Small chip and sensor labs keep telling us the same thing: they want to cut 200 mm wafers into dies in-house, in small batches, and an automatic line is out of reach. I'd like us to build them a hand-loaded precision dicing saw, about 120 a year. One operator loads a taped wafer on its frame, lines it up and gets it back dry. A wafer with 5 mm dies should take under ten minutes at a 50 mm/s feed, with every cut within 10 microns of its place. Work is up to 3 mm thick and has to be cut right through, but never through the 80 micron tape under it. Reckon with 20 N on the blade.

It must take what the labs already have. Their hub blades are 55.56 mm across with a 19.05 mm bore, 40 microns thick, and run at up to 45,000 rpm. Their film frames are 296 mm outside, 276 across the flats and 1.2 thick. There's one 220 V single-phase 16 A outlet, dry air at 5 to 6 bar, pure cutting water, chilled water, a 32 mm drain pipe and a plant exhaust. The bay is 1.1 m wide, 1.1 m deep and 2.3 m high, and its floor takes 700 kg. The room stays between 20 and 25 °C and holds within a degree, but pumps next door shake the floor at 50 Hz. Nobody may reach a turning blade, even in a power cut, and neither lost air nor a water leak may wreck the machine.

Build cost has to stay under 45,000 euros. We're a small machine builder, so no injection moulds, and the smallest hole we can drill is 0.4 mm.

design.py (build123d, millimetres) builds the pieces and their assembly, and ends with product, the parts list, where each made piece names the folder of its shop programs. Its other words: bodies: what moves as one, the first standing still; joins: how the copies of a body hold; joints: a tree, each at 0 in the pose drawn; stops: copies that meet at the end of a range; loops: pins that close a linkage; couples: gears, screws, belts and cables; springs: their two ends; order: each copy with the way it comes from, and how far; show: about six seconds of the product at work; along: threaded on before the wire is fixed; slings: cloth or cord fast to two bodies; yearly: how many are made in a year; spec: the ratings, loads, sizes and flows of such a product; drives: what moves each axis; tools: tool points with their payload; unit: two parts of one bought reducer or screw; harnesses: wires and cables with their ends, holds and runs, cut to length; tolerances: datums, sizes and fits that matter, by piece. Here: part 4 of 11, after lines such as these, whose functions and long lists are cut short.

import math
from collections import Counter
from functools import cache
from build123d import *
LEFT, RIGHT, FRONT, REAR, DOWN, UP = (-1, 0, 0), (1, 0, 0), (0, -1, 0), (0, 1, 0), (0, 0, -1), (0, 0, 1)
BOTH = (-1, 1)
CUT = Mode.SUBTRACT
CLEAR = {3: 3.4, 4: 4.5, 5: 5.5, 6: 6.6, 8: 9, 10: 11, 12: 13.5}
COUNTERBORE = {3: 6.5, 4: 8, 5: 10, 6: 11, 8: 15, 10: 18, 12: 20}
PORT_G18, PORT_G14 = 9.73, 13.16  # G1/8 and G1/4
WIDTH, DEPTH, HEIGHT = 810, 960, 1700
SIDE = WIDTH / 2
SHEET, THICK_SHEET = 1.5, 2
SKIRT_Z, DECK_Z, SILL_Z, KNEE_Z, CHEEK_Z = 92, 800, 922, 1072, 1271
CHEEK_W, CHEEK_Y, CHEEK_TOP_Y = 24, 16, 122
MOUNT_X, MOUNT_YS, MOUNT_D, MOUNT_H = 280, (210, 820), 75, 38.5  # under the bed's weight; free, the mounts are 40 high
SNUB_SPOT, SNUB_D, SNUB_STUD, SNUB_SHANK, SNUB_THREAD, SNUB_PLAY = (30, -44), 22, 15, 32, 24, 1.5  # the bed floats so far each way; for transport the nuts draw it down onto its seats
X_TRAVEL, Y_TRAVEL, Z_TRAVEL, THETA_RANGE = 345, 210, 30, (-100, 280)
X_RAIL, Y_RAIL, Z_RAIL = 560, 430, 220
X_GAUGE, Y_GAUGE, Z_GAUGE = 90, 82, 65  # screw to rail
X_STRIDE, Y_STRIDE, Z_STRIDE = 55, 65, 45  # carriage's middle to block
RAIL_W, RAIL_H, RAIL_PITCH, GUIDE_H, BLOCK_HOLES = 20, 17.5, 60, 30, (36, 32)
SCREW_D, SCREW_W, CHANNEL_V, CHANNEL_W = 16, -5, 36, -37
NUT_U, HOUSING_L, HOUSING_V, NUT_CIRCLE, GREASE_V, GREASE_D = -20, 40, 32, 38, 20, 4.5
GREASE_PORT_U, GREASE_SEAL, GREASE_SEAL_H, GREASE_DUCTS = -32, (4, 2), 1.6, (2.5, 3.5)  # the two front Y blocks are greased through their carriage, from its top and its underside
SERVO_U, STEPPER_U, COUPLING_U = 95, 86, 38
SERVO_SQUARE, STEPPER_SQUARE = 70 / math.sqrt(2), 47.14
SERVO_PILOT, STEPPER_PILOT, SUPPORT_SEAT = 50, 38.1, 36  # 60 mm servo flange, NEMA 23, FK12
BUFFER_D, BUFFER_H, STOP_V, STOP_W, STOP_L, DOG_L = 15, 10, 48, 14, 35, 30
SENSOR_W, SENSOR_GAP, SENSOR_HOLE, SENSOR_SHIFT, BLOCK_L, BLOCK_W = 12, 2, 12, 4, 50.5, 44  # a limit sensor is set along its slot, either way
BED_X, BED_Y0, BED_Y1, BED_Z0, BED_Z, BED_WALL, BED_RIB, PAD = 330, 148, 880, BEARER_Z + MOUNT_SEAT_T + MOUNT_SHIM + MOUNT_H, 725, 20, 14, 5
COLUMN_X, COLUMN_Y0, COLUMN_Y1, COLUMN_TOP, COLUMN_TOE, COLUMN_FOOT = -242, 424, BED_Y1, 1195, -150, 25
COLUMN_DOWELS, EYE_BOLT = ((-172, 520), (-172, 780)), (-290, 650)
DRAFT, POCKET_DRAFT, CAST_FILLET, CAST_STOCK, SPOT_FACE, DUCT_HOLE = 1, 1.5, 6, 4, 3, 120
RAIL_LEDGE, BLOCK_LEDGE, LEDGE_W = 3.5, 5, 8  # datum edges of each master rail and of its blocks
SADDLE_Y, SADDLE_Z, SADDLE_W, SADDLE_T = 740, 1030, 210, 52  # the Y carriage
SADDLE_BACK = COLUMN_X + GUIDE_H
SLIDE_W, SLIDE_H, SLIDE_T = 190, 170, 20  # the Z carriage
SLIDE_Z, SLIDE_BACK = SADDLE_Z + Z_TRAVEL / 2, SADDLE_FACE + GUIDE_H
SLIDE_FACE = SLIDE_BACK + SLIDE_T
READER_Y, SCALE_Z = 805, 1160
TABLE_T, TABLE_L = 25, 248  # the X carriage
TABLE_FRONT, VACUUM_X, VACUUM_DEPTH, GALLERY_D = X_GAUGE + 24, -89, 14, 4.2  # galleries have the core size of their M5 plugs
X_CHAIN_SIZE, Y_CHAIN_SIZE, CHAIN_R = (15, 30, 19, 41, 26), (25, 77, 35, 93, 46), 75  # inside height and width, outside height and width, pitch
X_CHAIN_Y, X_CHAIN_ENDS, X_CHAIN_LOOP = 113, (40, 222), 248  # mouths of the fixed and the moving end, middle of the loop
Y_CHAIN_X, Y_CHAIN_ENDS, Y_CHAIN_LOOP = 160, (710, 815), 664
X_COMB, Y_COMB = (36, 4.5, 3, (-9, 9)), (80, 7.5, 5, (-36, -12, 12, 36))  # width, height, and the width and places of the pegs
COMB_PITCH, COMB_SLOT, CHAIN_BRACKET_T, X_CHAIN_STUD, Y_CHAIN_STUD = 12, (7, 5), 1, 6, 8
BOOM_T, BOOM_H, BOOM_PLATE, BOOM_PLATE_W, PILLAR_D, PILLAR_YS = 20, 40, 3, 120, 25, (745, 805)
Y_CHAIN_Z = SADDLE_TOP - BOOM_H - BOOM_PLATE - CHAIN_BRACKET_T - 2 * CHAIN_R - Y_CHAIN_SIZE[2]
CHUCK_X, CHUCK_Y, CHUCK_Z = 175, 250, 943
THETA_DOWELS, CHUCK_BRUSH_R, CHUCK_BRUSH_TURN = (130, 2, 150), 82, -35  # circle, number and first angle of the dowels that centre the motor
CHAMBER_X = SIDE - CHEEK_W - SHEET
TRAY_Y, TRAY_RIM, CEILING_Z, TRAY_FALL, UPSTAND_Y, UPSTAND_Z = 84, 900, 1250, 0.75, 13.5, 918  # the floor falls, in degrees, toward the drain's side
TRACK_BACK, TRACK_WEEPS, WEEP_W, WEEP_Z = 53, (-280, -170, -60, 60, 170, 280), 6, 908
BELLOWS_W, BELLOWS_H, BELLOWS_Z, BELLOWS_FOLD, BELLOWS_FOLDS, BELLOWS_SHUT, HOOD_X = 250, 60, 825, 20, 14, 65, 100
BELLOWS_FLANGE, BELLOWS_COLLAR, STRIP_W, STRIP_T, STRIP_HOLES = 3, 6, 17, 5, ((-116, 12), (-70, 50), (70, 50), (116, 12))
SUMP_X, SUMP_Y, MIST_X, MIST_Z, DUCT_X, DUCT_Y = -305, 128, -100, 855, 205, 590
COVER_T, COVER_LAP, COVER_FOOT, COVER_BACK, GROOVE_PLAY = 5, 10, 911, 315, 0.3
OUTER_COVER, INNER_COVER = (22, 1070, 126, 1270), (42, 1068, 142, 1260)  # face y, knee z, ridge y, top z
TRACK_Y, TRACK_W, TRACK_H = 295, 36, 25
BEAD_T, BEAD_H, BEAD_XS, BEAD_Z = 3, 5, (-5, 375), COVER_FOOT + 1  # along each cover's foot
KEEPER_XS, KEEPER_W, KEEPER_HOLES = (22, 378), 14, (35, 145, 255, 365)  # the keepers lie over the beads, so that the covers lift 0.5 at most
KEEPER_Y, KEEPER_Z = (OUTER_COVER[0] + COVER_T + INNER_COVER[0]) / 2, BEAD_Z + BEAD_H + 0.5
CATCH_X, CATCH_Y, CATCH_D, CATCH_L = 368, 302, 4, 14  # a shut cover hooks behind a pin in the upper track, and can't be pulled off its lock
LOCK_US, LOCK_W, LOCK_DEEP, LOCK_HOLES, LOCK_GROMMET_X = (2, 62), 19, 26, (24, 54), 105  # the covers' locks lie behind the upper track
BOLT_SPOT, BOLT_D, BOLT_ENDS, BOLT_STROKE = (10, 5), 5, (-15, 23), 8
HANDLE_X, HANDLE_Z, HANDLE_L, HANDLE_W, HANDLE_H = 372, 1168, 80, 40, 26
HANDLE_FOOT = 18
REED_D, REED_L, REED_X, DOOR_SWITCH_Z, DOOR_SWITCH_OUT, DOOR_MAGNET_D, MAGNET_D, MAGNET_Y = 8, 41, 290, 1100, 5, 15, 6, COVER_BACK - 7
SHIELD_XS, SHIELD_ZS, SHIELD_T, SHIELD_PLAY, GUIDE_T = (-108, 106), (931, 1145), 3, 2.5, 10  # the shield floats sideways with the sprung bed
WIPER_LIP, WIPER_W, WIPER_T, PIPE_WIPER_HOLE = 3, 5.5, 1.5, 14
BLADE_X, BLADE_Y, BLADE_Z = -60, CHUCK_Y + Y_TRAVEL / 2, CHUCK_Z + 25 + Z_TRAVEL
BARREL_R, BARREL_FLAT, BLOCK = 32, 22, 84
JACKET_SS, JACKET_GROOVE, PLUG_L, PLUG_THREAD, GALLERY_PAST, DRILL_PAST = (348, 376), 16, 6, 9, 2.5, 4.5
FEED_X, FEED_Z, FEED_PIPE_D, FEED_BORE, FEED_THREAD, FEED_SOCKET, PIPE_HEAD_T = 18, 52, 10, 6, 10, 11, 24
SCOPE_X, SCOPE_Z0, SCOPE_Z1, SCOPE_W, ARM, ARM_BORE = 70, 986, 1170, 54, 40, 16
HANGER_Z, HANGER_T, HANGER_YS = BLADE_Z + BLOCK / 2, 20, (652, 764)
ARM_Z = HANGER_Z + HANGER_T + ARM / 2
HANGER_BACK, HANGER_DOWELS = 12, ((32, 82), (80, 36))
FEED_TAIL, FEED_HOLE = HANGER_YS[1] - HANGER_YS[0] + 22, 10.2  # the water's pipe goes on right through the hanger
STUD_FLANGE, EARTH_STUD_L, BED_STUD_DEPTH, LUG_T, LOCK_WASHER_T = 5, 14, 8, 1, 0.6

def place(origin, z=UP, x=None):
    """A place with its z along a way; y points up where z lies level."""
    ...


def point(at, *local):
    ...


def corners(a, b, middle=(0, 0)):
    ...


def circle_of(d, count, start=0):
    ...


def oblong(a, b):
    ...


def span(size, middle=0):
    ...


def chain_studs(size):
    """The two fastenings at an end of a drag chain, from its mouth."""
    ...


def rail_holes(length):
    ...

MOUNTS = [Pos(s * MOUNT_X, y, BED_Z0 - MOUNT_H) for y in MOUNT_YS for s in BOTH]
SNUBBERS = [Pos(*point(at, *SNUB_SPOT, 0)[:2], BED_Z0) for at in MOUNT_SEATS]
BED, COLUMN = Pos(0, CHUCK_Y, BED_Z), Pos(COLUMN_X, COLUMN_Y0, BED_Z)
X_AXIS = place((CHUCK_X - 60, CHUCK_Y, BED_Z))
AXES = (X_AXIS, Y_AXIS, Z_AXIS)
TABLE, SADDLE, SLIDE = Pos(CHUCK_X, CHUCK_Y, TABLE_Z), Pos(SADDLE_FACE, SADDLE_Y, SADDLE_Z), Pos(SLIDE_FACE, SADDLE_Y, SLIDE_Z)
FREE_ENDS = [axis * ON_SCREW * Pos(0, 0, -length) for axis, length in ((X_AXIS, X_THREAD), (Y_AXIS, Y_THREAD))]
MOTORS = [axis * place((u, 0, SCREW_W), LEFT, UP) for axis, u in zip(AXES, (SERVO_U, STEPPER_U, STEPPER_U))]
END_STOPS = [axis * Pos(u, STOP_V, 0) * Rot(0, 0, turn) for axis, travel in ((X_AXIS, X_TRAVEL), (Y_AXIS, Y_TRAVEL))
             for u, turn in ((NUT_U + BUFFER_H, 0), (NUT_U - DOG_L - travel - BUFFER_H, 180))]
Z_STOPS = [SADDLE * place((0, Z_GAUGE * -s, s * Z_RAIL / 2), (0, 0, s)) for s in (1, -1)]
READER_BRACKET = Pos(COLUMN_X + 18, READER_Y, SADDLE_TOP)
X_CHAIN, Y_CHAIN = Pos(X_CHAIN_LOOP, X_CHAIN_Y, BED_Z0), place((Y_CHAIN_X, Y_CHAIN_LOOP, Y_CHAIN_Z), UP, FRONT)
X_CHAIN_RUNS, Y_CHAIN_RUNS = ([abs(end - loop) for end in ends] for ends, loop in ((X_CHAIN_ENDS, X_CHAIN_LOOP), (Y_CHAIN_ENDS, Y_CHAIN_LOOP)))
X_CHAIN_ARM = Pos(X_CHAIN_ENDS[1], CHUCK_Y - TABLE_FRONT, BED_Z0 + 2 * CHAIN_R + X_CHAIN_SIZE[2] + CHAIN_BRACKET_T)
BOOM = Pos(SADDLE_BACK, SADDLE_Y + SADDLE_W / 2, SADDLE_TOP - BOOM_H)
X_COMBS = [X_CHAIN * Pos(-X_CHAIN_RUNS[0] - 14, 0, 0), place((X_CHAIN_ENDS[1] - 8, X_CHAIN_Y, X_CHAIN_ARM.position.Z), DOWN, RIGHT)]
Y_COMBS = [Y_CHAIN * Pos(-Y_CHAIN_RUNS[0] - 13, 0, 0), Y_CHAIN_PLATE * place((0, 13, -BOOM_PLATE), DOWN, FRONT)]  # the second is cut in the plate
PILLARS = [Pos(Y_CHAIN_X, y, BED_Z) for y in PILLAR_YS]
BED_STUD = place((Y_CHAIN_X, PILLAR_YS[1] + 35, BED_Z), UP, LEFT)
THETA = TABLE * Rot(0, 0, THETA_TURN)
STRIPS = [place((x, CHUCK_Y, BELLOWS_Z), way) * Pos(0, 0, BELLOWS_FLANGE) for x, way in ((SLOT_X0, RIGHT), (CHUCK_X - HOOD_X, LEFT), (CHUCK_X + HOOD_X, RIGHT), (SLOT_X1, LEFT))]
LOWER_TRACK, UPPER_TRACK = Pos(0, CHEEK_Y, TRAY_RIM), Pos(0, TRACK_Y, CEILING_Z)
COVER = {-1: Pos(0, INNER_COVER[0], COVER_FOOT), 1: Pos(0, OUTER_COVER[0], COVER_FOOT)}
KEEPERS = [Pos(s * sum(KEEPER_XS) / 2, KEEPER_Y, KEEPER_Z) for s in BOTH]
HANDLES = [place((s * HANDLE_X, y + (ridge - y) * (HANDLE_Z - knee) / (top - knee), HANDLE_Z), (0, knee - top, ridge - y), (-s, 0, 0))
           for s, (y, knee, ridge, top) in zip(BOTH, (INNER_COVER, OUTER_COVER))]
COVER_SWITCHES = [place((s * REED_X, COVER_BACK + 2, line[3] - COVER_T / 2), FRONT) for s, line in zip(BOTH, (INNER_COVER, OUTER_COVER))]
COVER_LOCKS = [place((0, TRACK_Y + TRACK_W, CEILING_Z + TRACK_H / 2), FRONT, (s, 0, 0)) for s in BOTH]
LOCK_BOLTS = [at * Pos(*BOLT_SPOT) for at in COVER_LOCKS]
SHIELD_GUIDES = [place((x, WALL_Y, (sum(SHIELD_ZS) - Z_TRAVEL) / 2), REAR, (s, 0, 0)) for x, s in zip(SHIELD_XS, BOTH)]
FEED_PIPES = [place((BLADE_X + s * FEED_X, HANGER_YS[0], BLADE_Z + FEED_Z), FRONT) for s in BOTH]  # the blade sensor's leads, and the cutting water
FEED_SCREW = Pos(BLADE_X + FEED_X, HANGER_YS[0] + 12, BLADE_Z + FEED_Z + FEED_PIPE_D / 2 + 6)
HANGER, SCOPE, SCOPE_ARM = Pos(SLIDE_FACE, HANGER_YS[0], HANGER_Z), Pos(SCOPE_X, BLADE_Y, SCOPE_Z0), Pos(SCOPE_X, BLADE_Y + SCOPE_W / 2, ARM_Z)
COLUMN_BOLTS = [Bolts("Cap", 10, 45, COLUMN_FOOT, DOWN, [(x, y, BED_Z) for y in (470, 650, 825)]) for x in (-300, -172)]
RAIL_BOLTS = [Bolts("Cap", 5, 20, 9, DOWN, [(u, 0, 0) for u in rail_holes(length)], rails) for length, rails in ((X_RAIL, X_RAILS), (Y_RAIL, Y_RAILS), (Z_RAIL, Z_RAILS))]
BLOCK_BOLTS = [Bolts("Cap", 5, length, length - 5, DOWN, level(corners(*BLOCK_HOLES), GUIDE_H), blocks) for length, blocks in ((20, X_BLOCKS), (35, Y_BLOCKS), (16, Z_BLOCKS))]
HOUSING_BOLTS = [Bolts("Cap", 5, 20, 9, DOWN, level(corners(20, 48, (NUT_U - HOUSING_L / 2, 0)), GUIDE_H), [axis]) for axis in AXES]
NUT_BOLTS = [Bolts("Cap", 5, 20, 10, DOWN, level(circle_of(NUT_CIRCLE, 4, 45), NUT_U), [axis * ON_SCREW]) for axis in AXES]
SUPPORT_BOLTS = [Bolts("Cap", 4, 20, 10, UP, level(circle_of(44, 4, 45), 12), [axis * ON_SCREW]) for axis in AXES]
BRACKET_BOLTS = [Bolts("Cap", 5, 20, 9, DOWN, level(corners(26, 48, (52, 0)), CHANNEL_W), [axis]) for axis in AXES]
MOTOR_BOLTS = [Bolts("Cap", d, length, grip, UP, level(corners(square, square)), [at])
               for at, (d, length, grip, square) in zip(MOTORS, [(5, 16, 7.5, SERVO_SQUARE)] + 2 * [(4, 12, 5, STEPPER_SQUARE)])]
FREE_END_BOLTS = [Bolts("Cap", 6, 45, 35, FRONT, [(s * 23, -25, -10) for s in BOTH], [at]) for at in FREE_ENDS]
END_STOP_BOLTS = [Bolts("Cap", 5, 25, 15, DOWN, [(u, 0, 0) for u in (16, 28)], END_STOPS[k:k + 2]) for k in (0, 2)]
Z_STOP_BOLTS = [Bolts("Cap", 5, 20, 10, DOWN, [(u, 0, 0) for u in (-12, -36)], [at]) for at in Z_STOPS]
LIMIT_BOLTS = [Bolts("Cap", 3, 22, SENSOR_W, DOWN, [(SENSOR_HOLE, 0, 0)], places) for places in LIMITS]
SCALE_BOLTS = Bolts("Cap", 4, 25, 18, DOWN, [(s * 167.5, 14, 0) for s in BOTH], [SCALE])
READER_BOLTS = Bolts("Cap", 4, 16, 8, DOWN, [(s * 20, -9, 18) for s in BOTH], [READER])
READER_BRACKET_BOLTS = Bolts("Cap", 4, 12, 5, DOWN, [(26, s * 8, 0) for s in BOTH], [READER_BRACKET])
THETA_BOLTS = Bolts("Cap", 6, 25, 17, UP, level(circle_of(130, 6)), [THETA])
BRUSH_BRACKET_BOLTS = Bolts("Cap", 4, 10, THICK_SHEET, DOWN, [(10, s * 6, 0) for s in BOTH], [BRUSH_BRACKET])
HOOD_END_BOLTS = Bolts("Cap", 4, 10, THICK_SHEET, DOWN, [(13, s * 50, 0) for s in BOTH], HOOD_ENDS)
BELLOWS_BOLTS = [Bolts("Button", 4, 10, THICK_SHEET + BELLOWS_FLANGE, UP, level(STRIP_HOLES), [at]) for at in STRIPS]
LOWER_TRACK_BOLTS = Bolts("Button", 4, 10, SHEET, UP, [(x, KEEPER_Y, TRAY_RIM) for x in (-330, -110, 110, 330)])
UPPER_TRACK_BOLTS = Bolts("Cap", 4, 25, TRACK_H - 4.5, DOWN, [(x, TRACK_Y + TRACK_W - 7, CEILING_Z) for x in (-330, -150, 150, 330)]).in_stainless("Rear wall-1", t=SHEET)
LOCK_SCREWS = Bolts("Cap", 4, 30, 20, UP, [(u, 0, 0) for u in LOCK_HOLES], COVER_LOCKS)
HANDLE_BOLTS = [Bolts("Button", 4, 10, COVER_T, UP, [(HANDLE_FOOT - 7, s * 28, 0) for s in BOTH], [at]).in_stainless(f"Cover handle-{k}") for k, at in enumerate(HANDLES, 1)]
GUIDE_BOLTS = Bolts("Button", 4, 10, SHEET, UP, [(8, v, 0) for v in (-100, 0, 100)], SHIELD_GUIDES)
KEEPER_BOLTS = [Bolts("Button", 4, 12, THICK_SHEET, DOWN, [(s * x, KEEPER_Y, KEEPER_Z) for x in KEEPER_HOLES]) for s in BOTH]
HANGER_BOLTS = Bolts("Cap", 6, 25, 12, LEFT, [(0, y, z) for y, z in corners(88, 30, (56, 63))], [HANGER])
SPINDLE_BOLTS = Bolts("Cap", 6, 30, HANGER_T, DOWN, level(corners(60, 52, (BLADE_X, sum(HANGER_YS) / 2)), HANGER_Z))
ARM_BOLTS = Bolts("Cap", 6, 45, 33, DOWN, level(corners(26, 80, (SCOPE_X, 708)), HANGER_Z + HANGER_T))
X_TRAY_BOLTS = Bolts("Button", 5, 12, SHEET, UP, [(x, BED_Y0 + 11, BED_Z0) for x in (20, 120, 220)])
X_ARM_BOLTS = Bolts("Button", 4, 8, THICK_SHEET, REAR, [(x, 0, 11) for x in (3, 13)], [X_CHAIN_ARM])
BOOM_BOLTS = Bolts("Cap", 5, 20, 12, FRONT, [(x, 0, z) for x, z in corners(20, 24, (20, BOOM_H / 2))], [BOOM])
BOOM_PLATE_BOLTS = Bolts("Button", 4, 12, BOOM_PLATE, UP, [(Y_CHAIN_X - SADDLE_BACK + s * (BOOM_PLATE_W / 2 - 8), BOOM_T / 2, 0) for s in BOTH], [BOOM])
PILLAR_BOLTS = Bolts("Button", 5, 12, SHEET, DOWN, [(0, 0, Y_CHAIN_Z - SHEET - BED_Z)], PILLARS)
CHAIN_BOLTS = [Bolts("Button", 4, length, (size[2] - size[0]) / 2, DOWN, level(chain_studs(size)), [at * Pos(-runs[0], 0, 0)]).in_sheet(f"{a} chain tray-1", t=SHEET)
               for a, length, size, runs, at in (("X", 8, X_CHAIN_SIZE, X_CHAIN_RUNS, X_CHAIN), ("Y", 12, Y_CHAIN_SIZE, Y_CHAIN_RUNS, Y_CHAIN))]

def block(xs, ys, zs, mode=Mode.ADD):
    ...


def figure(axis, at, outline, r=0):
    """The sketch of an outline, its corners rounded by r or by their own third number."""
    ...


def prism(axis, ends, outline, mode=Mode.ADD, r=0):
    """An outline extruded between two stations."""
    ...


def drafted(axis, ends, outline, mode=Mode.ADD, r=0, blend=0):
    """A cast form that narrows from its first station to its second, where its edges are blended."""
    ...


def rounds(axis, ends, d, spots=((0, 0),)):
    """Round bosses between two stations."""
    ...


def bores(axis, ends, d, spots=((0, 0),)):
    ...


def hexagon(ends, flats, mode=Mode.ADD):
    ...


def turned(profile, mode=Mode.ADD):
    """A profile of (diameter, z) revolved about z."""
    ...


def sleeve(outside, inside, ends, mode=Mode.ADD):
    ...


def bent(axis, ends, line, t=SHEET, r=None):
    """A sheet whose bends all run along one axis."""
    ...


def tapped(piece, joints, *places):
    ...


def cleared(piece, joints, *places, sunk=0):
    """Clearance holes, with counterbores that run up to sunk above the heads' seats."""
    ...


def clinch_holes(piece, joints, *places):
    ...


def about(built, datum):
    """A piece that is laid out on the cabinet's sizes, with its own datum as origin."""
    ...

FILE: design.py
def make_lower_track():
    with BuildPart() as track:
        block(span(2 * CHAMBER_X - 1), (CHEEK_Y + 0.5, TRACK_BACK), (TRAY_RIM, SILL_Z - 1))
        for face in (OUTER_COVER[0], INNER_COVER[0] - BEAD_T):
            block(span(WIDTH), (face - GROOVE_PLAY, face + COVER_T + BEAD_T + GROOVE_PLAY), (COVER_FOOT, SILL_Z), CUT)
        block(span(WIDTH), span(KEEPER_W, KEEPER_Y), (KEEPER_Z, SILL_Z), CUT)
        for x in TRACK_WEEPS:  # both grooves drain into the tray
            block(span(WEEP_W, x), (OUTER_COVER[0] + COVER_T / 2, TRACK_BACK), (WEEP_Z, SILL_Z), CUT)
        bores("z", (WEEP_Z, SILL_Z), WEEP_W, [(x, OUTER_COVER[0] + COVER_T / 2) for x in TRACK_WEEPS])
        tapped(track, [LOWER_TRACK_BOLTS, *KEEPER_BOLTS])
    return about(track, LOWER_TRACK)


def make_upper_track():
    with BuildPart() as track:
        block(span(2 * CHAMBER_X - 1), (TRACK_Y, TRACK_Y + TRACK_W), (CEILING_Z, CEILING_Z + TRACK_H))
        for *_, top in (OUTER_COVER, INNER_COVER):
            block(span(WIDTH), (TRACK_Y, COVER_BACK + GROOVE_PLAY), (top - COVER_T - GROOVE_PLAY, top + GROOVE_PLAY), CUT)
        for d, places in ((REED_D, COVER_SWITCHES), (BOLT_D + 0.2, LOCK_BOLTS)):
            bores("y", (COVER_BACK, TRACK_Y + TRACK_W), d, [(at.position.X, at.position.Z) for at in places])
        bores("z", (CEILING_Z, CEILING_Z + TRACK_H), CATCH_D, [(s * CATCH_X, CATCH_Y) for s in BOTH])
        cleared(track, [UPPER_TRACK_BOLTS], sunk=TRACK_H)
        tapped(track, [LOCK_SCREWS])
    return about(track, UPPER_TRACK)


def sliding_cover(s, line, bolts):
    face, knee, ridge, top = line
    with BuildPart() as sheet:
        bent("x", (-s * COVER_LAP, s * CHAMBER_X), [(COVER_BACK, top), (ridge, top), (face, knee), (face, COVER_FOOT)], COVER_T, 6)
        bores("z", (top - COVER_T, top), MAGNET_D + 0.1, [(s * REED_X, MAGNET_Y)])
        prism("z", (top - COVER_T, top), oblong(span(BOLT_D + 2, s * BOLT_SPOT[0]), span(2 * BOLT_STROKE + 2, COVER_BACK)), CUT, r=2)  # takes the lock's bolt
        prism("z", (top - COVER_T, top), oblong((s * (CATCH_X - CATCH_D), s * SIDE), span(CATCH_D + 1.4, CATCH_Y)), CUT, r=2)  # takes the catch pin
        cleared(sheet, [bolts])
    return about(sheet, COVER[s])


def make_left_cover():
    return sliding_cover(-1, INNER_COVER, HANDLE_BOLTS[0])


def make_right_cover():
    return sliding_cover(1, OUTER_COVER, HANDLE_BOLTS[1])


def make_cover_bead():  # solvent-welded to the cover
    with BuildPart() as bead:
        block(span(BEAD_XS[1] - BEAD_XS[0]), (0, BEAD_T), (0, BEAD_H))
    return bead.part


def make_cover_keeper():  # it unscrews once both covers are slid to the other side
    with BuildPart() as keeper:
        prism("z", (0, THICK_SHEET), oblong(span(KEEPER_XS[1] - KEEPER_XS[0]), span(KEEPER_W)), r=4)
        cleared(keeper, KEEPER_BOLTS[1:], KEEPERS[1])
    return keeper.part

def make_cover_handle():
    with BuildPart() as handle:
        bent("y", span(HANDLE_L), [(HANDLE_W, HANDLE_H), (0, HANDLE_H), (0, 0), (HANDLE_FOOT, 0)], THICK_SHEET)
        fillet(handle.edges().filter_by(Axis.Z).group_by(Axis.X)[-1], 3)
        clinch_holes(handle, [HANDLE_BOLTS[0]], HANDLES[0])
    return handle.part


def make_cover_lock():  # its spring shoots the bolt and its solenoid draws it, so that the cover stays locked without power
    with BuildPart() as case:
        prism("z", (-LOCK_DEEP, 0), oblong(LOCK_US, span(LOCK_W)), r=1.5)
        bores("z", (BOLT_ENDS[0] - BOLT_STROKE, 0), BOLT_D + 0.1, [BOLT_SPOT])
        cleared(case, [LOCK_SCREWS], COVER_LOCKS[1], sunk=LOCK_DEEP)
    return case.part


def magnet(d, high=COVER_T):
    with BuildPart() as disc:
        rounds("z", (0, high), d)
    return disc.part


def barrel_section(ends, grow=0, mode=Mode.ADD):
    """The spindle's barrel: round above, and flat below so that it clears the work."""
    with BuildSketch(Plane.XY.offset(ends[0])) as section:
        Circle(BARREL_R + grow)
        with Locations((0, -BARREL_FLAT - grow)):
            Rectangle(BLOCK, BLOCK, align=(Align.CENTER, Align.MAX), mode=CUT)
    extrude(section.sketch, ends[1] - ends[0], mode=mode)


def arm_section(ends, grow=0, mode=Mode.ADD):
    """The microscope's arm, beside the barrel."""
    prism("z", ends, oblong(span(ARM + 2 * grow, BLADE_X - SCOPE_X), span(ARM + 2 * grow, ARM_Z - BLADE_Z)), mode, 1 + grow)


def make_splash_shield():  # rides on its wipers and shuts the wall's two slots
    with BuildPart() as shield:
        prism("z", (0, SHIELD_T), oblong([BLADE_X - x for x in SHIELD_XS], [z - BLADE_Z for z in SHIELD_ZS]), r=3)
        for section in (barrel_section, arm_section):
            section((0, SHIELD_T), WIPER_LIP, CUT)
        bores("z", (0, SHIELD_T), PIPE_WIPER_HOLE, [(s * FEED_X, FEED_Z) for s in BOTH])
    return shield.part


def wiper(section):  # grips the edge of the shield's hole; its lip strips the slurry off what slides through
    with BuildPart() as ring:
        section((-WIPER_T, 0), WIPER_W)
        section((0, SHIELD_T), WIPER_LIP)
        section((SHIELD_T, SHIELD_T + WIPER_T), WIPER_W)
        section((-WIPER_T, 0), 0, CUT)
        section((0, SHIELD_T + WIPER_T), 1, CUT)
    return ring.part


def make_shield_guide():
    length = SHIELD_ZS[1] - SHIELD_ZS[0] + Z_TRAVEL
    with BuildPart() as guide:
        block((-5, 16), span(length), (0, GUIDE_T))
        block((-5, SHIELD_PLAY), span(length), (0, SHIELD_T + 0.3), CUT)
        tapped(guide, [GUIDE_BOLTS], SHIELD_GUIDES[0])
    return guide.part


def way_bellows(length):
    first, last, wall = BELLOWS_FLANGE, length - BELLOWS_FLANGE, 2.5
    step, deep = (last - first - 2 * BELLOWS_COLLAR) / (2 * BELLOWS_FOLDS), BELLOWS_FOLD - wall

    def pleats(inset):
        dents = [(first, inset + deep), *[(first + BELLOWS_COLLAR + k * step, inset + deep * (1 - k % 2)) for k in range(2 * BELLOWS_FOLDS + 1)], (last, inset + deep)]
        with BuildPart() as body:
            prism("z", (-inset, BELLOWS_H), [(x, d - BELLOWS_W / 2) for x, d in dents] + [(x, BELLOWS_W / 2 - d) for x, d in dents[::-1]])
            prism("y", span(2 * BELLOWS_W), [(first, -inset), (last, -inset)] + [(x, BELLOWS_H - d) for x, d in dents[::-1]], Mode.INTERSECT)
        return body.part

    with BuildPart() as bellows:
        add(pleats(0))
        add(pleats(wall), mode=CUT)
        for ends in ((0, first), (last, length)):
            block(ends, span(BELLOWS_W), (0, BELLOWS_H))
            block(ends, span(BELLOWS_W - 2 * BELLOWS_FOLD), (0, BELLOWS_H - BELLOWS_FOLD), CUT)
            bores("x", ends, CLEAR[4], STRIP_HOLES)
    return bellows.part


def make_bellows_strip():  # clamps a flange of the bellows all along its top and both its sides
    with BuildPart() as bar:
        prism("z", (0, STRIP_T), oblong(span(BELLOWS_W), (0, BELLOWS_H)), r=2)
        block(span(BELLOWS_W - 2 * STRIP_W), (0, BELLOWS_H - STRIP_W), (0, STRIP_T), CUT)
        tapped(bar, BELLOWS_BOLTS[:1], STRIPS[0])
    return bar.part


# ---- Bed, column and slides
BED_TOP, COLUMN_FACE = BED_Z - PAD, COLUMN_X - PAD  # the castings' partings
X_DATUM, Y_DATUM = CHUCK_Y + X_GAUGE + RAIL_W / 2, SADDLE_Z - Y_GAUGE - RAIL_W / 2
BED_CORNER, SCREW_FLOOR = 12, SCREW_W - 25
BED_PADS = [[(-BED_X, BED_Y0, BED_CORNER), (BED_X, BED_Y0, BED_CORNER), (BED_X, X_DATUM + LEDGE_W), (-BED_X, X_DATUM + LEDGE_W)],
            [(-BED_X, COLUMN_Y0), (COLUMN_TOE, COLUMN_Y0, BED_CORNER), (COLUMN_TOE, BED_Y1), (-BED_X, BED_Y1, BED_CORNER)],
            [(*corner, BED_CORNER) for corner in oblong(span(40, Y_CHAIN_X), (PILLAR_YS[0] - 20, PILLAR_YS[1] + 50))]]  # rails, column, chain pillars
COLUMN_PADS = [oblong((COLUMN_Y0, COLUMN_Y1), zs) for zs in ((Y_DATUM - LEDGE_W, SADDLE_Z + Y_GAUGE + RAIL_W / 2 + 2), (SCALE_Z, SCALE_Z + 24))]
COLUMN_RIBS = (COLUMN_Y0 + BED_RIB / 2, 575, 730, COLUMN_Y1 - BED_RIB / 2)
X_CHANNEL, Y_CHANNEL = oblong((FREE_ENDS[0].position.X, BED_X + 20), span(2 * CHANNEL_V, CHUCK_Y)), oblong((FREE_ENDS[1].position.Y, COLUMN_Y1 + 20), span(2 * CHANNEL_V, SADDLE_Z))
PLUG_ROOM = oblong((MOTORS[0].position.X + 25, BED_X + 20), (CHUCK_Y, CHUCK_Y + 70))
LIFTING_D, LIFTING_HOLES = 40, [(y, BED_Z0 + 50) for y in (425, 735)]
BOLT_SEATS, BOLT_SEAT_X = [oblong(span(44, face.position.Y), (BED_Z + COLUMN_FOOT, BED_Z + COLUMN_FOOT + 24)) for face in COLUMN_BOLTS[0].faces], -286


def bed_casting():
    """A ribbed box, open below, with a solid corner over each isolator."""
    ribs_y = (BED_Y0 + BED_WALL - BED_RIB / 2, CHUCK_Y + X_GAUGE, 510, 690, BED_Y1 - BED_WALL + BED_RIB / 2)
    rib_x, boss, foot, top = 108, MOUNT_D / 2 + 3, BED_Z0 - CAST_STOCK, BED_Z + CAST_STOCK
    with BuildPart() as bed:
        drafted("z", (BED_TOP, foot), oblong(span(2 * BED_X), (BED_Y0, BED_Y1)), r=BED_CORNER)
        for pad, ledge in zip(BED_PADS, (RAIL_LEDGE, 0, 0)):
            drafted("z", (BED_TOP, top + ledge), pad)
        fillet(bed.edges().filter_by(lambda e: e.is_interior), CAST_FILLET - 2)
        drafted("z", (top + RAIL_LEDGE, BED_Z + SCREW_FLOOR + CAST_STOCK), oblong(span(WIDTH), span(2 * (CHANNEL_V - CAST_STOCK), CHUCK_Y)), CUT, 12, CAST_FILLET)
        for k, (front, rear) in enumerate(zip(ribs_y, ribs_y[1:])):
            (x0, x1), (y0, y1) = (rib_x + BED_RIB / 2, BED_X - BED_WALL), (front + BED_RIB / 2, rear - BED_RIB / 2)
            outer = {0: [(x0, y0), (MOUNT_X - boss, y0), (MOUNT_X - boss, MOUNT_YS[0] + boss, 36), (x1, MOUNT_YS[0] + boss), (x1, y1), (x0, y1)],
                     3: [(x0, y0), (x1, y0), (x1, MOUNT_YS[1] - boss), (MOUNT_X - boss, MOUNT_YS[1] - boss, 36), (MOUNT_X - boss, y1), (x0, y1)]}.get(k, oblong((x0, x1), (y0, y1)))
            for cell in (oblong(span(2 * rib_x - BED_RIB), (y0, y1)), outer, [(-x, *rest) for x, *rest in outer[::-1]]):
                drafted("z", (foot, (BED_TOP if k else BED_Z + CHANNEL_W) - BED_WALL), cell, CUT, 18, CAST_FILLET)
        with Locations((DUCT_X, DUCT_Y, BED_TOP - BED_WALL / 2)):  # passes the mist hose
            Cone(DUCT_HOLE / 2 + 1, DUCT_HOLE / 2, BED_WALL, mode=CUT)
    return bed.part


def make_x_base():
    floor = BED_Z + CHANNEL_W
    with BuildPart() as bed:
        add(bed_casting())
        block(span(WIDTH), (0, DEPTH), (BED_Z0, BED_Z + RAIL_LEDGE), Mode.INTERSECT)
        for ys, z in (((0, X_DATUM), BED_Z), ((COLUMN_Y0 - 20, DEPTH), BED_Z), (span(2 * CHANNEL_V, CHUCK_Y), BED_Z + SCREW_FLOOR)):
            block(span(WIDTH), ys, (z, DECK_Z), CUT)
        prism("z", (floor, BED_Z), X_CHANNEL, CUT, r=12)
        prism("z", (floor, BED_Z), PLUG_ROOM, CUT, r=10)
        bores("z", (BED_Z0, BED_Z0 + 43), 12, [(at.position.X, at.position.Y) for at in MOUNTS])
        bores("z", (BED_Z0, BED_Z0 + SNUB_STUD + 5), 10, [(at.position.X, at.position.Y) for at in SNUBBERS])
        bores("x", span(2 * BED_X), LIFTING_D, LIFTING_HOLES)  # take lifting bars
        bores("z", (BED_Z - 16, BED_Z), 8, COLUMN_DOWELS)
        bores("z", (BED_Z - 19, BED_Z), 10, [(Y_CHAIN_X, y) for y in PILLAR_YS])
        bores("z", (BED_Z - BED_STUD_DEPTH - 3, BED_Z), 5, [point(BED_STUD, 0, 0, 0)[:2]])
        tapped(bed, [RAIL_BOLTS[0], BRACKET_BOLTS[0], FREE_END_BOLTS[0], END_STOP_BOLTS[0], LIMIT_BOLTS[0], *COLUMN_BOLTS, X_TRAY_BOLTS])
    return about(bed, BED)


def column_casting():
    """A ribbed wall, open at the back, with a gusseted toe."""
    foot, ribs = BED_Z + COLUMN_FOOT + SPOT_FACE, COLUMN_RIBS
    band = span(2 * (CHANNEL_V + BED_RIB), SADDLE_Z)
    with BuildPart() as column:
        drafted("x", (COLUMN_FACE, -BED_X), [(COLUMN_Y0, BED_TOP), (COLUMN_Y1, BED_TOP), (COLUMN_Y1, COLUMN_TOP, 6), (COLUMN_Y0, COLUMN_TOP, 6)])
        drafted("x", (COLUMN_FACE, COLUMN_TOE), oblong((COLUMN_Y0, COLUMN_Y1), (BED_TOP, foot)))
        for y in (ribs[0] + BED_RIB, *ribs[1:3], ribs[3] - BED_RIB):
            loft([figure("x", x, oblong(span(wide, y), (foot - 6, high))).face() for x, wide, high in ((COLUMN_FACE, BED_RIB + 2, foot + 150), (COLUMN_TOE - 10, BED_RIB - 2, foot + 10))])
        for pad, ledge in zip(COLUMN_PADS, (RAIL_LEDGE, 0)):
            drafted("x", (COLUMN_FACE, COLUMN_X + CAST_STOCK + ledge), pad)
        fillet(column.edges().filter_by(lambda e: e.center().X > COLUMN_FACE - 0.1 and e.is_interior), CAST_FILLET - 2)
        drafted("x", (COLUMN_X + CAST_STOCK + RAIL_LEDGE, COLUMN_X + SCREW_FLOOR + CAST_STOCK), oblong((0, DEPTH), span(2 * (CHANNEL_V - CAST_STOCK), SADDLE_Z)), CUT, 12, CAST_FILLET)
        for y0, y1 in zip(ribs, ribs[1:]):
            for zs, wall in (((foot, band[0]), COLUMN_FACE), (span(2 * CHANNEL_V, SADDLE_Z), COLUMN_X + CHANNEL_W), ((band[1], COLUMN_TOP - BED_RIB), COLUMN_FACE)):
                drafted("x", (-BED_X, wall - BED_WALL), oblong((y0 + BED_RIB / 2, y1 - BED_RIB / 2), zs), CUT, 12, CAST_FILLET)
    return column.part


def make_y_base():
    foot = BED_Z + COLUMN_FOOT
    with BuildPart() as column:
        add(column_casting())
        block(span(2 * BED_X), (COLUMN_Y0, COLUMN_Y1), (BED_TOP, BED_Z), CUT)
        for zs, w in (((Y_DATUM - 2 * LEDGE_W, Y_DATUM), RAIL_LEDGE), ((Y_DATUM, COLUMN_TOP), 0), (span(2 * CHANNEL_V, SADDLE_Z), SCREW_FLOOR)):
            block((COLUMN_X + w, 0), (0, DEPTH), zs, CUT)
        prism("x", (COLUMN_X + CHANNEL_W, COLUMN_X), Y_CHANNEL, CUT, r=12)
        for seat in BOLT_SEATS:
            prism("x", (-BED_X, BOLT_SEAT_X), seat, CUT, r=10)
        bores("z", (BED_Z, foot + SPOT_FACE), 8, COLUMN_DOWELS)
        bores("z", (foot, foot + SPOT_FACE), COUNTERBORE[10], COLUMN_DOWELS)
        bores("z", (COLUMN_TOP - BED_WALL, COLUMN_TOP), 12, [EYE_BOLT])
        bores("z", (COLUMN_TOP - SPOT_FACE, COLUMN_TOP), 32, [EYE_BOLT])
        tapped(column, [RAIL_BOLTS[1], BRACKET_BOLTS[1], FREE_END_BOLTS[1], END_STOP_BOLTS[1], LIMIT_BOLTS[1], SCALE_BOLTS])
        cleared(column, COLUMN_BOLTS[:1])
        cleared(column, COLUMN_BOLTS[1:], sunk=SPOT_FACE)
    return about(column, COLUMN)


def make_x_carriage():
    datum = X_GAUGE + BLOCK_W / 2
    half = [(HOOD_X, -TABLE_FRONT), (TABLE_L / 2, -70), (TABLE_L / 2, 70), (HOOD_X, datum + LEDGE_W)]
    with BuildPart() as carriage:
        prism("z", (-TABLE_T - BLOCK_LEDGE, 0), half + [(-x, y) for x, y in half[::-1]], r=6)
        block(span(TABLE_L), (-TABLE_FRONT, datum), (-TABLE_T - BLOCK_LEDGE, -TABLE_T), CUT)
        bores("z", (-VACUUM_DEPTH - 3, 0), 10)  # takes the rotary union
        bores("z", (-VACUUM_DEPTH - 3, 0), PORT_G18, [(VACUUM_X, 0)])
        bores("x", (-TABLE_L / 2, 0), GALLERY_D, [(0, -VACUUM_DEPTH)])  # vacuum gallery
        bores("x", (-TABLE_L / 2, 9 - TABLE_L / 2), 5, [(0, -VACUUM_DEPTH)])
        cleared(carriage, [BLOCK_BOLTS[0], HOUSING_BOLTS[0], THETA_BOLTS], TABLE, sunk=TABLE_T)
        bores("z", (-14, 0), 6, [point(TABLE.inverse() * THETA, *spot, 0)[:2] for spot in circle_of(*THETA_DOWELS)])
        tapped(carriage, [HOOD_END_BOLTS, X_ARM_BOLTS, BRUSH_BRACKET_BOLTS], TABLE)
    return carriage.part


def make_y_carriage():
    with BuildPart() as carriage:
        prism("x", (-SADDLE_T - BLOCK_LEDGE, RAIL_LEDGE), oblong(span(SADDLE_W), span(Z_RAIL)), r=2)
        block((-SADDLE_T - BLOCK_LEDGE, -SADDLE_T), span(SADDLE_W), (-Z_RAIL / 2, Y_GAUGE + BLOCK_W / 2), CUT)
        block((0, RAIL_LEDGE), (-Z_GAUGE - RAIL_W / 2, SADDLE_W / 2), span(Z_RAIL), CUT)
        block((CHANNEL_W, 0), span(2 * CHANNEL_V), span(Z_RAIL), CUT)
        for s in BOTH:  # grease ducts
            bores("x", (-SADDLE_T, -SADDLE_T / 2), GREASE_DUCTS[0], [(GREASE_PORT_U - Y_STRIDE, s * Y_GAUGE)])
            for d, to in ((GREASE_DUCTS[1], Y_GAUGE - 3), (6, Z_RAIL / 2 - 9)):
                bores("z", (s * to, s * Z_RAIL / 2), d, [(-SADDLE_T / 2, GREASE_PORT_U - Y_STRIDE)])
        cleared(carriage, [BLOCK_BOLTS[1], HOUSING_BOLTS[1]], SADDLE, sunk=SADDLE_T)
        tapped(carriage, [RAIL_BOLTS[2], BRACKET_BOLTS[2], *Z_STOP_BOLTS, LIMIT_BOLTS[2], READER_BRACKET_BOLTS, BOOM_BOLTS], SADDLE)
    return carriage.part


def make_z_carriage():
    with BuildPart() as carriage:
        prism("x", (-SLIDE_T - BLOCK_LEDGE, 0), oblong(span(SLIDE_W), span(SLIDE_H)), r=5)
        block((-SLIDE_T - BLOCK_LEDGE, -SLIDE_T), (-Z_GAUGE - BLOCK_W / 2, SLIDE_W / 2), span(SLIDE_H), CUT)
        bores("x", (-SLIDE_T, 0), 6, [point(SLIDE.inverse() * HANGER, 0, *spot)[1:] for spot in HANGER_DOWELS])
        cleared(carriage, [BLOCK_BOLTS[2], HOUSING_BOLTS[2]], SLIDE, sunk=SLIDE_T)
        tapped(carriage, [HANGER_BOLTS], SLIDE)
    return carriage.part


def make_spindle_hanger():
    wide, reach, high = HANGER_YS[1] - HANGER_YS[0], SCOPE_X + ARM / 2 - SLIDE_FACE, SLIDE_Z + SLIDE_H / 2 - HANGER_Z
    galleries = [point(HANGER.inverse() * pipe, 0, 0, 0)[::2] for pipe in FEED_PIPES]
    with BuildPart() as hanger:
        prism("y", (0, wide), [(0, -BLOCK_LEDGE), (reach, -BLOCK_LEDGE), (reach, HANGER_T), (HANGER_BACK, HANGER_T, 8.5), (HANGER_BACK, high), (0, high)])
        prism("y", span(20, wide / 2), [(HANGER_BACK, HANGER_T), (reach - ARM, HANGER_T), (reach - ARM, HANGER_T + 10), (HANGER_BACK, high)])  # the rib's end locates the arm
        block((BLADE_X - BLOCK / 2 - SLIDE_FACE, reach), (0, wide), (-BLOCK_LEDGE, 0), CUT)  # leaves the ledge that squares the spindle
        bores("x", (0, HANGER_BACK), 6, HANGER_DOWELS)
        for ends, d in (((0, wide), FEED_BORE), ((0, FEED_THREAD + 4), FEED_PIPE_D), ((wide - FEED_THREAD - 4, wide), FEED_PIPE_D)):
            bores("y", ends, d, galleries[:1])
        bores("y", (0, wide), FEED_HOLE, galleries[1:])
        bores("z", (HANGER_T / 2, HANGER_T), 4, [point(HANGER.inverse() * FEED_SCREW, 0, 0, 0)[:2]])
        cleared(hanger, [HANGER_BOLTS, SPINDLE_BOLTS], HANGER, sunk=9)
        tapped(hanger, [ARM_BOLTS], HANGER)
    return hanger.part


def motor_bracket(k, face, pilot):
    with BuildPart() as bracket:
        block((12, face), span(2 * HOUSING_V), span(2 * HOUSING_V, SCREW_W))
        block((29, face - 10), span(2 * HOUSING_V), (SCREW_W - 19, 2 * GUIDE_H), CUT)
        for ends, d in (((12, face), SUPPORT_SEAT), ((face - 4, face), pilot)):
            bores("x", ends, d, [(0, SCREW_W)])
        tapped(bracket, [SUPPORT_BOLTS[k], MOTOR_BOLTS[k]], AXES[k])
        cleared(bracket, [BRACKET_BOLTS[k]], AXES[k], sunk=8)
    return bracket.part


def make_servo_bracket():
    return motor_bracket(0, SERVO_U, SERVO_PILOT)


def make_stepper_bracket():
    return motor_bracket(1, STEPPER_U, STEPPER_PILOT)


def nut_housing(dog):
    ends, foot = (NUT_U - HOUSING_L, NUT_U), SCREW_W - 20
    with BuildPart() as housing:
        block(ends, span(2 * HOUSING_V), (foot, GUIDE_H))
        if dog:  # meets the buffers
            prism("x", (NUT_U - DOG_L, NUT_U), [(0, foot), (HOUSING_V, foot), (HOUSING_V, 4, 8.5), (STOP_V + 9, 4), (STOP_V + 9, GUIDE_H), (0, GUIDE_H)])
        bores("x", ends, 28.5, [(0, SCREW_W)])
        bores("x", ends, GREASE_D, [(GREASE_V, SCREW_W)])  # leads grease to the nut's flange from a nipple that points along the open channel
        bores("x", (ends[0], ends[0] + PLUG_THREAD), 6, [(GREASE_V, SCREW_W)])
        tapped(housing, [NUT_BOLTS[0], HOUSING_BOLTS[0]], X_AXIS)
    return housing.part


def make_nut_housing():
    return nut_housing(True)


def make_z_nut_housing():
    return nut_housing(False)


def make_end_stop():
    with BuildPart() as stop:
        block((0, STOP_L), span(18), (0, 22))
        bores("x", (0, 8), 4, [(0, STOP_W)])
        cleared(stop, [END_STOP_BOLTS[0]], END_STOPS[0], sunk=8)
    return stop.part


def make_z_stop():
    with BuildPart() as stop:
        prism("z", (0, 10), oblong((-46, GUIDE_H + SLIDE_T), span(20)), r=3)
        bores("z", (0, 10), 4, [(GUIDE_H + SLIDE_T / 2, 0)])
        cleared(stop, [Z_STOP_BOLTS[0]], Z_STOPS[0])
    return stop.part


def make_buffer():
    with BuildPart() as buffer:
        turned([(0, -6), (4, -6), (4, 0), (BUFFER_D, 0), (BUFFER_D, BUFFER_H), (0, BUFFER_H)])
    return buffer.part


def make_limit_sensor():
    with BuildPart() as sensor:
        prism("z", (0, SENSOR_W), oblong((-6, 22), span(SENSOR_W)), r=1)
        with BuildSketch(), Locations((SENSOR_HOLE, 0)):
            SlotCenterToCenter(2 * SENSOR_SHIFT, CLEAR[3])
        extrude(amount=SENSOR_W, mode=CUT)
    return sensor.part


def rail_section(play=0):
    w, waist, h = RAIL_W / 2 + play, 7.3 + play, RAIL_H
    half = [(w, -play), (w, 0.45 * h), (waist, 0.58 * h), (waist, 0.68 * h), (w, 0.8 * h), (w, h - 1 + play), (w - 1, h + play)]
    return half + [(-v, z) for v, z in half[::-1]]


def guide_rail(length):
    with BuildPart() as rail:
        prism("x", span(length), rail_section())
        with Locations(*[(u, 0, RAIL_H) for u in rail_holes(length)]):
            CounterBoreHole(3, 4.75, 8.5)
    return rail.part


def grease_nipple():
    with BuildPart() as nipple:
        turned([(0, 0), (4, 0), (4, 5), (6, 6), (6, 7.5), (3.5, 9), (0, 9)])
        hexagon((-1, 3), 7)
    return nipple.part


def make_grease_nipple():
    with BuildPart() as nipple:
        add(Pos(0, 0, 1) * grease_nipple())
        rounds("z", (-5, 0), 6)
    return nipple.part


def make_guide_block(top_port=False):
    with BuildPart() as carriage:
        block(span(BLOCK_L), span(BLOCK_W), (4.6, GUIDE_H))
        block(span(77.5), span(42.5), (4.6, GUIDE_H - 1.3))  # end caps with wipers
        if top_port:
            for d, depth in ((GREASE_SEAL[0] + 2 * GREASE_SEAL[1] + 0.2, GREASE_SEAL_H), (GREASE_DUCTS[0], GUIDE_H - RAIL_H)):
                bores("z", (GUIDE_H - depth, GUIDE_H), d, [(GREASE_PORT_U, 0)])
        else:
            add(place((77.5 / 2, 0, 23.5), RIGHT) * grease_nipple())
        prism("x", span(77.5), rail_section(0.15), CUT)
        bores("z", (GUIDE_H - 6, GUIDE_H), 5, corners(*BLOCK_HOLES))
    return carriage.part


def ball_screw(thread, free_end=True):
    tail = [(0, -thread - 11), (10, -thread - 11), (10, -thread)] if free_end else [(0, -thread)]
    with BuildPart() as screw:
        turned(tail + [(SCREW_D, -thread), (SCREW_D, 0), (12, 0), (12, 36), (10, 36), (10, 51), (0, 51)])
    return screw.part


def ball_nut(length):
    with BuildPart() as nut:
        rounds("z", (NUT_U, NUT_U + 10), 48)
        block(span(48), span(40), (NUT_U, NUT_U + 10), Mode.INTERSECT)
        rounds("z", (NUT_U + 10 - length, NUT_U), 28)
        bores("z", (NUT_U, NUT_U + 7), 3, [(GREASE_V, 0)])  # grease port
        bores("x", (0, GREASE_V), 2, [(0, NUT_U + 5)])
        bores("z", (NUT_U + 10 - length, NUT_U + 10), SCREW_D)
        bores("z", (NUT_U, NUT_U + 10), 5.5, circle_of(NUT_CIRCLE, 4, 45))
    return nut.part


def make_fixed_support():
    with BuildPart() as housing:
        rounds("z", (2, 12), 54)
        block(span(44), span(44), (2, 12), Mode.INTERSECT)
        rounds("z", (12, 29), 35.98)
        bores("z", (2, 29), 19.9)
        bores("z", (7, 23), 23.1)
        bores("z", (2, 12), 4.5, circle_of(44, 4, 45))
    return housing.part


def make_fixed_support_rings():
    with BuildPart() as rings:
        sleeve(19.8, 12, (0, 31))  # collars and lock nut
        sleeve(23, 12, (7, 23))
    return rings.part


def make_free_support():
    with BuildPart() as housing:
        prism("z", (-20, 0), [(-30, -25), (30, -25), (30, 10), (17, 10), (17, 18), (-17, 18), (-17, 10), (-30, 10)])
        bores("z", (-20, 0), 18.1)
        bores("y", (-25, 10), 6.6, [(s * 23, -10) for s in BOTH])
    return housing.part


def coupling(bore):
    with BuildPart() as hub:
        folds = [(d, 13 + 1.75 * k) for k, d in enumerate((24, 30) * 4 + (24,))]
        turned([(10, 0), (32, 0), (32, 13), *folds, (32, 27), (32, 40), (bore, 40), (bore, 27), (22, 27), (22, 13), (10, 13)])
    return hub.part


def make_servo_motor():
    with BuildPart() as case:
        prism("z", (-83, 0), oblong(span(60), span(60)), r=4)
        bores("z", (-83, -7.5), 12, corners(SERVO_SQUARE, SERVO_SQUARE))
        rounds("z", (-100, -83), 56)  # encoder
        rounds("z", (0, 3), 49.98)
        for z, high in ((-52, 49), (-73, 39)):
            block(span(18), (30, high), span(11, z))  # cable outlets
        bores("z", (-8, 0), 5.5, corners(SERVO_SQUARE, SERVO_SQUARE))
        bores("z", (-75, 3), 14.1)
    return case.part


def stepper_motor(brake):
    with BuildPart() as case:
        prism("z", (-76, 0), oblong(span(56.4), span(56.4)), r=4)
        bores("z", (-76, -5), 12, corners(STEPPER_SQUARE, STEPPER_SQUARE))
        rounds("z", (0, 1.6), 38.08)
        block(span(16), (28, 36), (-74, -62))  # socket
        if brake:
            rounds("z", (-116, -76), 52)
        bores("z", (-5, 0), 5.1, corners(STEPPER_SQUARE, STEPPER_SQUARE))
        bores("z", (-70, 1.6), 8.1)
    return case.part


def pin(d, ends):
    with BuildPart() as rod:
        rounds("z", ends, d)
        chamfer(rod.edges().filter_by(GeomType.CIRCLE), min(d / 10, 0.5))
    return rod.part


def make_scale():
    with BuildPart() as housing:
        block(span(358), (0, 28.2), (0, 18))
        bores("z", (0, 18), 4.5, [(s * 167.5, 14) for s in BOTH])
    return housing.part


def make_scale_reader():
    with BuildPart() as reader:
        block(span(56), (-17, -1), (1, 18))
        bores("z", (1, 18), 4, [(s * 20, -9) for s in BOTH])
    return reader.part


def make_reader_bracket():
    with BuildPart() as bracket:
        prism("y", span(56), [(0, 0), (34, 0), (34, 5), (8, 5), (8, 19), (0, 19)])
        cleared(bracket, [READER_BOLTS, READER_BRACKET_BOLTS], READER_BRACKET)
    return bracket.part


# ---- Drag chains. Each lies about its loop's middle, with both runs toward -x
def drag_chain(size, runs):
    inside_h, inside_w, high, wide, pitch = size
    middle, bars = CHAIN_R + high / 2, int(math.pi * CHAIN_R / pitch)
    with BuildPart() as chain:
        for h, w, mode in ((high, wide, Mode.ADD), (inside_h, inside_w, CUT)):
            with BuildSketch(Plane.XZ.offset(-w / 2)) as band:
                with Locations((0, middle)):
                    Circle(CHAIN_R + h / 2)
                    Circle(CHAIN_R - h / 2, mode=CUT)
                    Rectangle(middle, 2 * middle, align=(Align.MAX, Align.CENTER), mode=CUT)
                for run, s in zip(runs, BOTH):
                    with Locations((-run / 2, middle + s * CHAIN_R)):
                        Rectangle(run, h)
            extrude(band.sketch, w, mode=mode)
        with Locations(*[Pos(0, 0, middle) * Rot(0, 180 * (k + 0.5) / bars - 90, 0) * Pos(CHAIN_R, 0, 0) for k in range(bars)]):  # windows between the cross bars
            Box(1.5 * high, inside_w, pitch / 2, mode=CUT)
        for run, s in zip(runs, BOTH):
            block((-run, 4 - run + pitch * 0.75), span(inside_w), (middle, 2 * middle if s > 0 else high / 2), CUT)  # the end links are open
            for k in range(1, int(run // pitch)):
                block(span(pitch / 2, (k + 0.5) * pitch - run), span(inside_w), (middle, middle + s * middle), CUT)
        bores("z", (0, high), CLEAR[4], [(u - runs[0], v) for u, v in chain_studs(size)])
    return chain.part


def chain_bracket(size, stud):
    """The moving end: a stirrup that is pinned to the last link, with two studs."""
    _, _, high, wide, pitch = size
    half = wide / 2 + CHAIN_BRACKET_T + 0.1
    with BuildPart() as stirrup:
        prism("y", (-half, half), [(0, 0), (0, -high, 4), (0.75 * pitch, -high, 4), (0.75 * pitch, 0)])
        block((0, pitch), span(wide + 0.2), (-high, -CHAIN_BRACKET_T), CUT)
        rounds("z", (0, stud), 4, chain_studs(size))
    return stirrup.part

def comb_slots(comb, at, tight=0):
    """For the pegs of a strain relief comb."""
    *_, wide, pegs = comb
    with BuildSketch(Plane(at)) as slots:
        with Locations(*[(0, v) for v in pegs]):
            RectangleRounded(COMB_SLOT[0] + tight, wide + tight, 1)
    return slots.sketch


def tie_slots(comb, at):
    """Cable ties go round the bridges between them."""
    with BuildSketch(Plane(at)) as slots:
        with GridLocations(1, COMB_PITCH, 1, comb[0] // COMB_PITCH):
            RectangleRounded(*COMB_SLOT, 1)
    return slots.sketch


def chain_comb(comb):
    """It lifts the cables over the chain's floor and screws."""
    wide, high, *_ = comb
    with BuildPart() as body:
        block(span(12), span(wide), (0, high))
        block(span(COMB_SLOT[0]), span(wide), (1, high - 1.2), CUT)
        extrude(tie_slots(comb, Pos(0, 0, high)), -1.2, mode=CUT)
        extrude(comb_slots(comb, Location(), tight=0.08), -SHEET)
    return body.part


def make_x_chain_tray():
    run, wide = X_CHAIN_RUNS[0], X_CHAIN_SIZE[3]
    with BuildPart() as sheet:
        bent("x", (-run - 32, 12), [(-wide / 2 - 6, 14), (-wide / 2 - 6, -SHEET), (BED_Y0 + BED_WALL - X_CHAIN_Y, -SHEET)])
        extrude(comb_slots(X_COMB, X_CHAIN.inverse() * X_COMBS[0]), -SHEET, mode=CUT)
        cleared(sheet, [X_TRAY_BOLTS], X_CHAIN)
        clinch_holes(sheet, CHAIN_BOLTS[:1], X_CHAIN)
    return sheet.part


def make_x_chain_arm():
    *_, wide, pitch = X_CHAIN_SIZE
    middle = X_CHAIN_Y - X_CHAIN_ARM.position.Y
    with BuildPart() as sheet:
        bent("x", (-16, pitch), [(middle - wide / 2, 0), (0, 0), (0, 18)], THICK_SHEET)
        bores("z", (0, THICK_SHEET), CLEAR[4], [(u, middle + v) for u, v in chain_studs(X_CHAIN_SIZE)])
        extrude(comb_slots(X_COMB, X_CHAIN_ARM.inverse() * X_COMBS[1]), -THICK_SHEET, mode=CUT)
        cleared(sheet, [X_ARM_BOLTS], X_CHAIN_ARM)
    return sheet.part


def make_y_chain_tray():
    half = Y_CHAIN_SIZE[3] / 2 + 6
    with BuildPart() as sheet:
        bent("x", (Y_CHAIN_LOOP - PILLAR_YS[1] - 16, Y_TRAVEL / 2 + 10), [(-half, 10), (-half, -SHEET), (half, -SHEET), (half, 10)])
        extrude(comb_slots(Y_COMB, Y_CHAIN.inverse() * Y_COMBS[0]), -SHEET, mode=CUT)
        cleared(sheet, [PILLAR_BOLTS], Y_CHAIN)
        clinch_holes(sheet, CHAIN_BOLTS[1:], Y_CHAIN)
    return sheet.part


def make_chain_pillar():
    high = Y_CHAIN_Z - SHEET - BED_Z
    with BuildPart() as pillar:
        turned([(0, -14), (8, -14), (10, -13), (10, -3), (7.6, -3), (7.6, 0), (PILLAR_D - 1, 0), (PILLAR_D, 0.5), (PILLAR_D, high - 0.5), (PILLAR_D - 1, high), (0, high)])
        bores("x", span(PILLAR_D), 6.5, [(0, 40)])  # takes a tommy bar
        tapped(pillar, [PILLAR_BOLTS], PILLARS[0])
    return pillar.part


def make_chain_boom():
    with BuildPart() as boom:
        block((0, Y_CHAIN_X + BOOM_PLATE_W / 2 - SADDLE_BACK), (0, BOOM_T), (0, BOOM_H))
        cleared(boom, [BOOM_BOLTS], BOOM, sunk=BOOM_T)
        tapped(boom, [BOOM_PLATE_BOLTS], BOOM)
    return boom.part
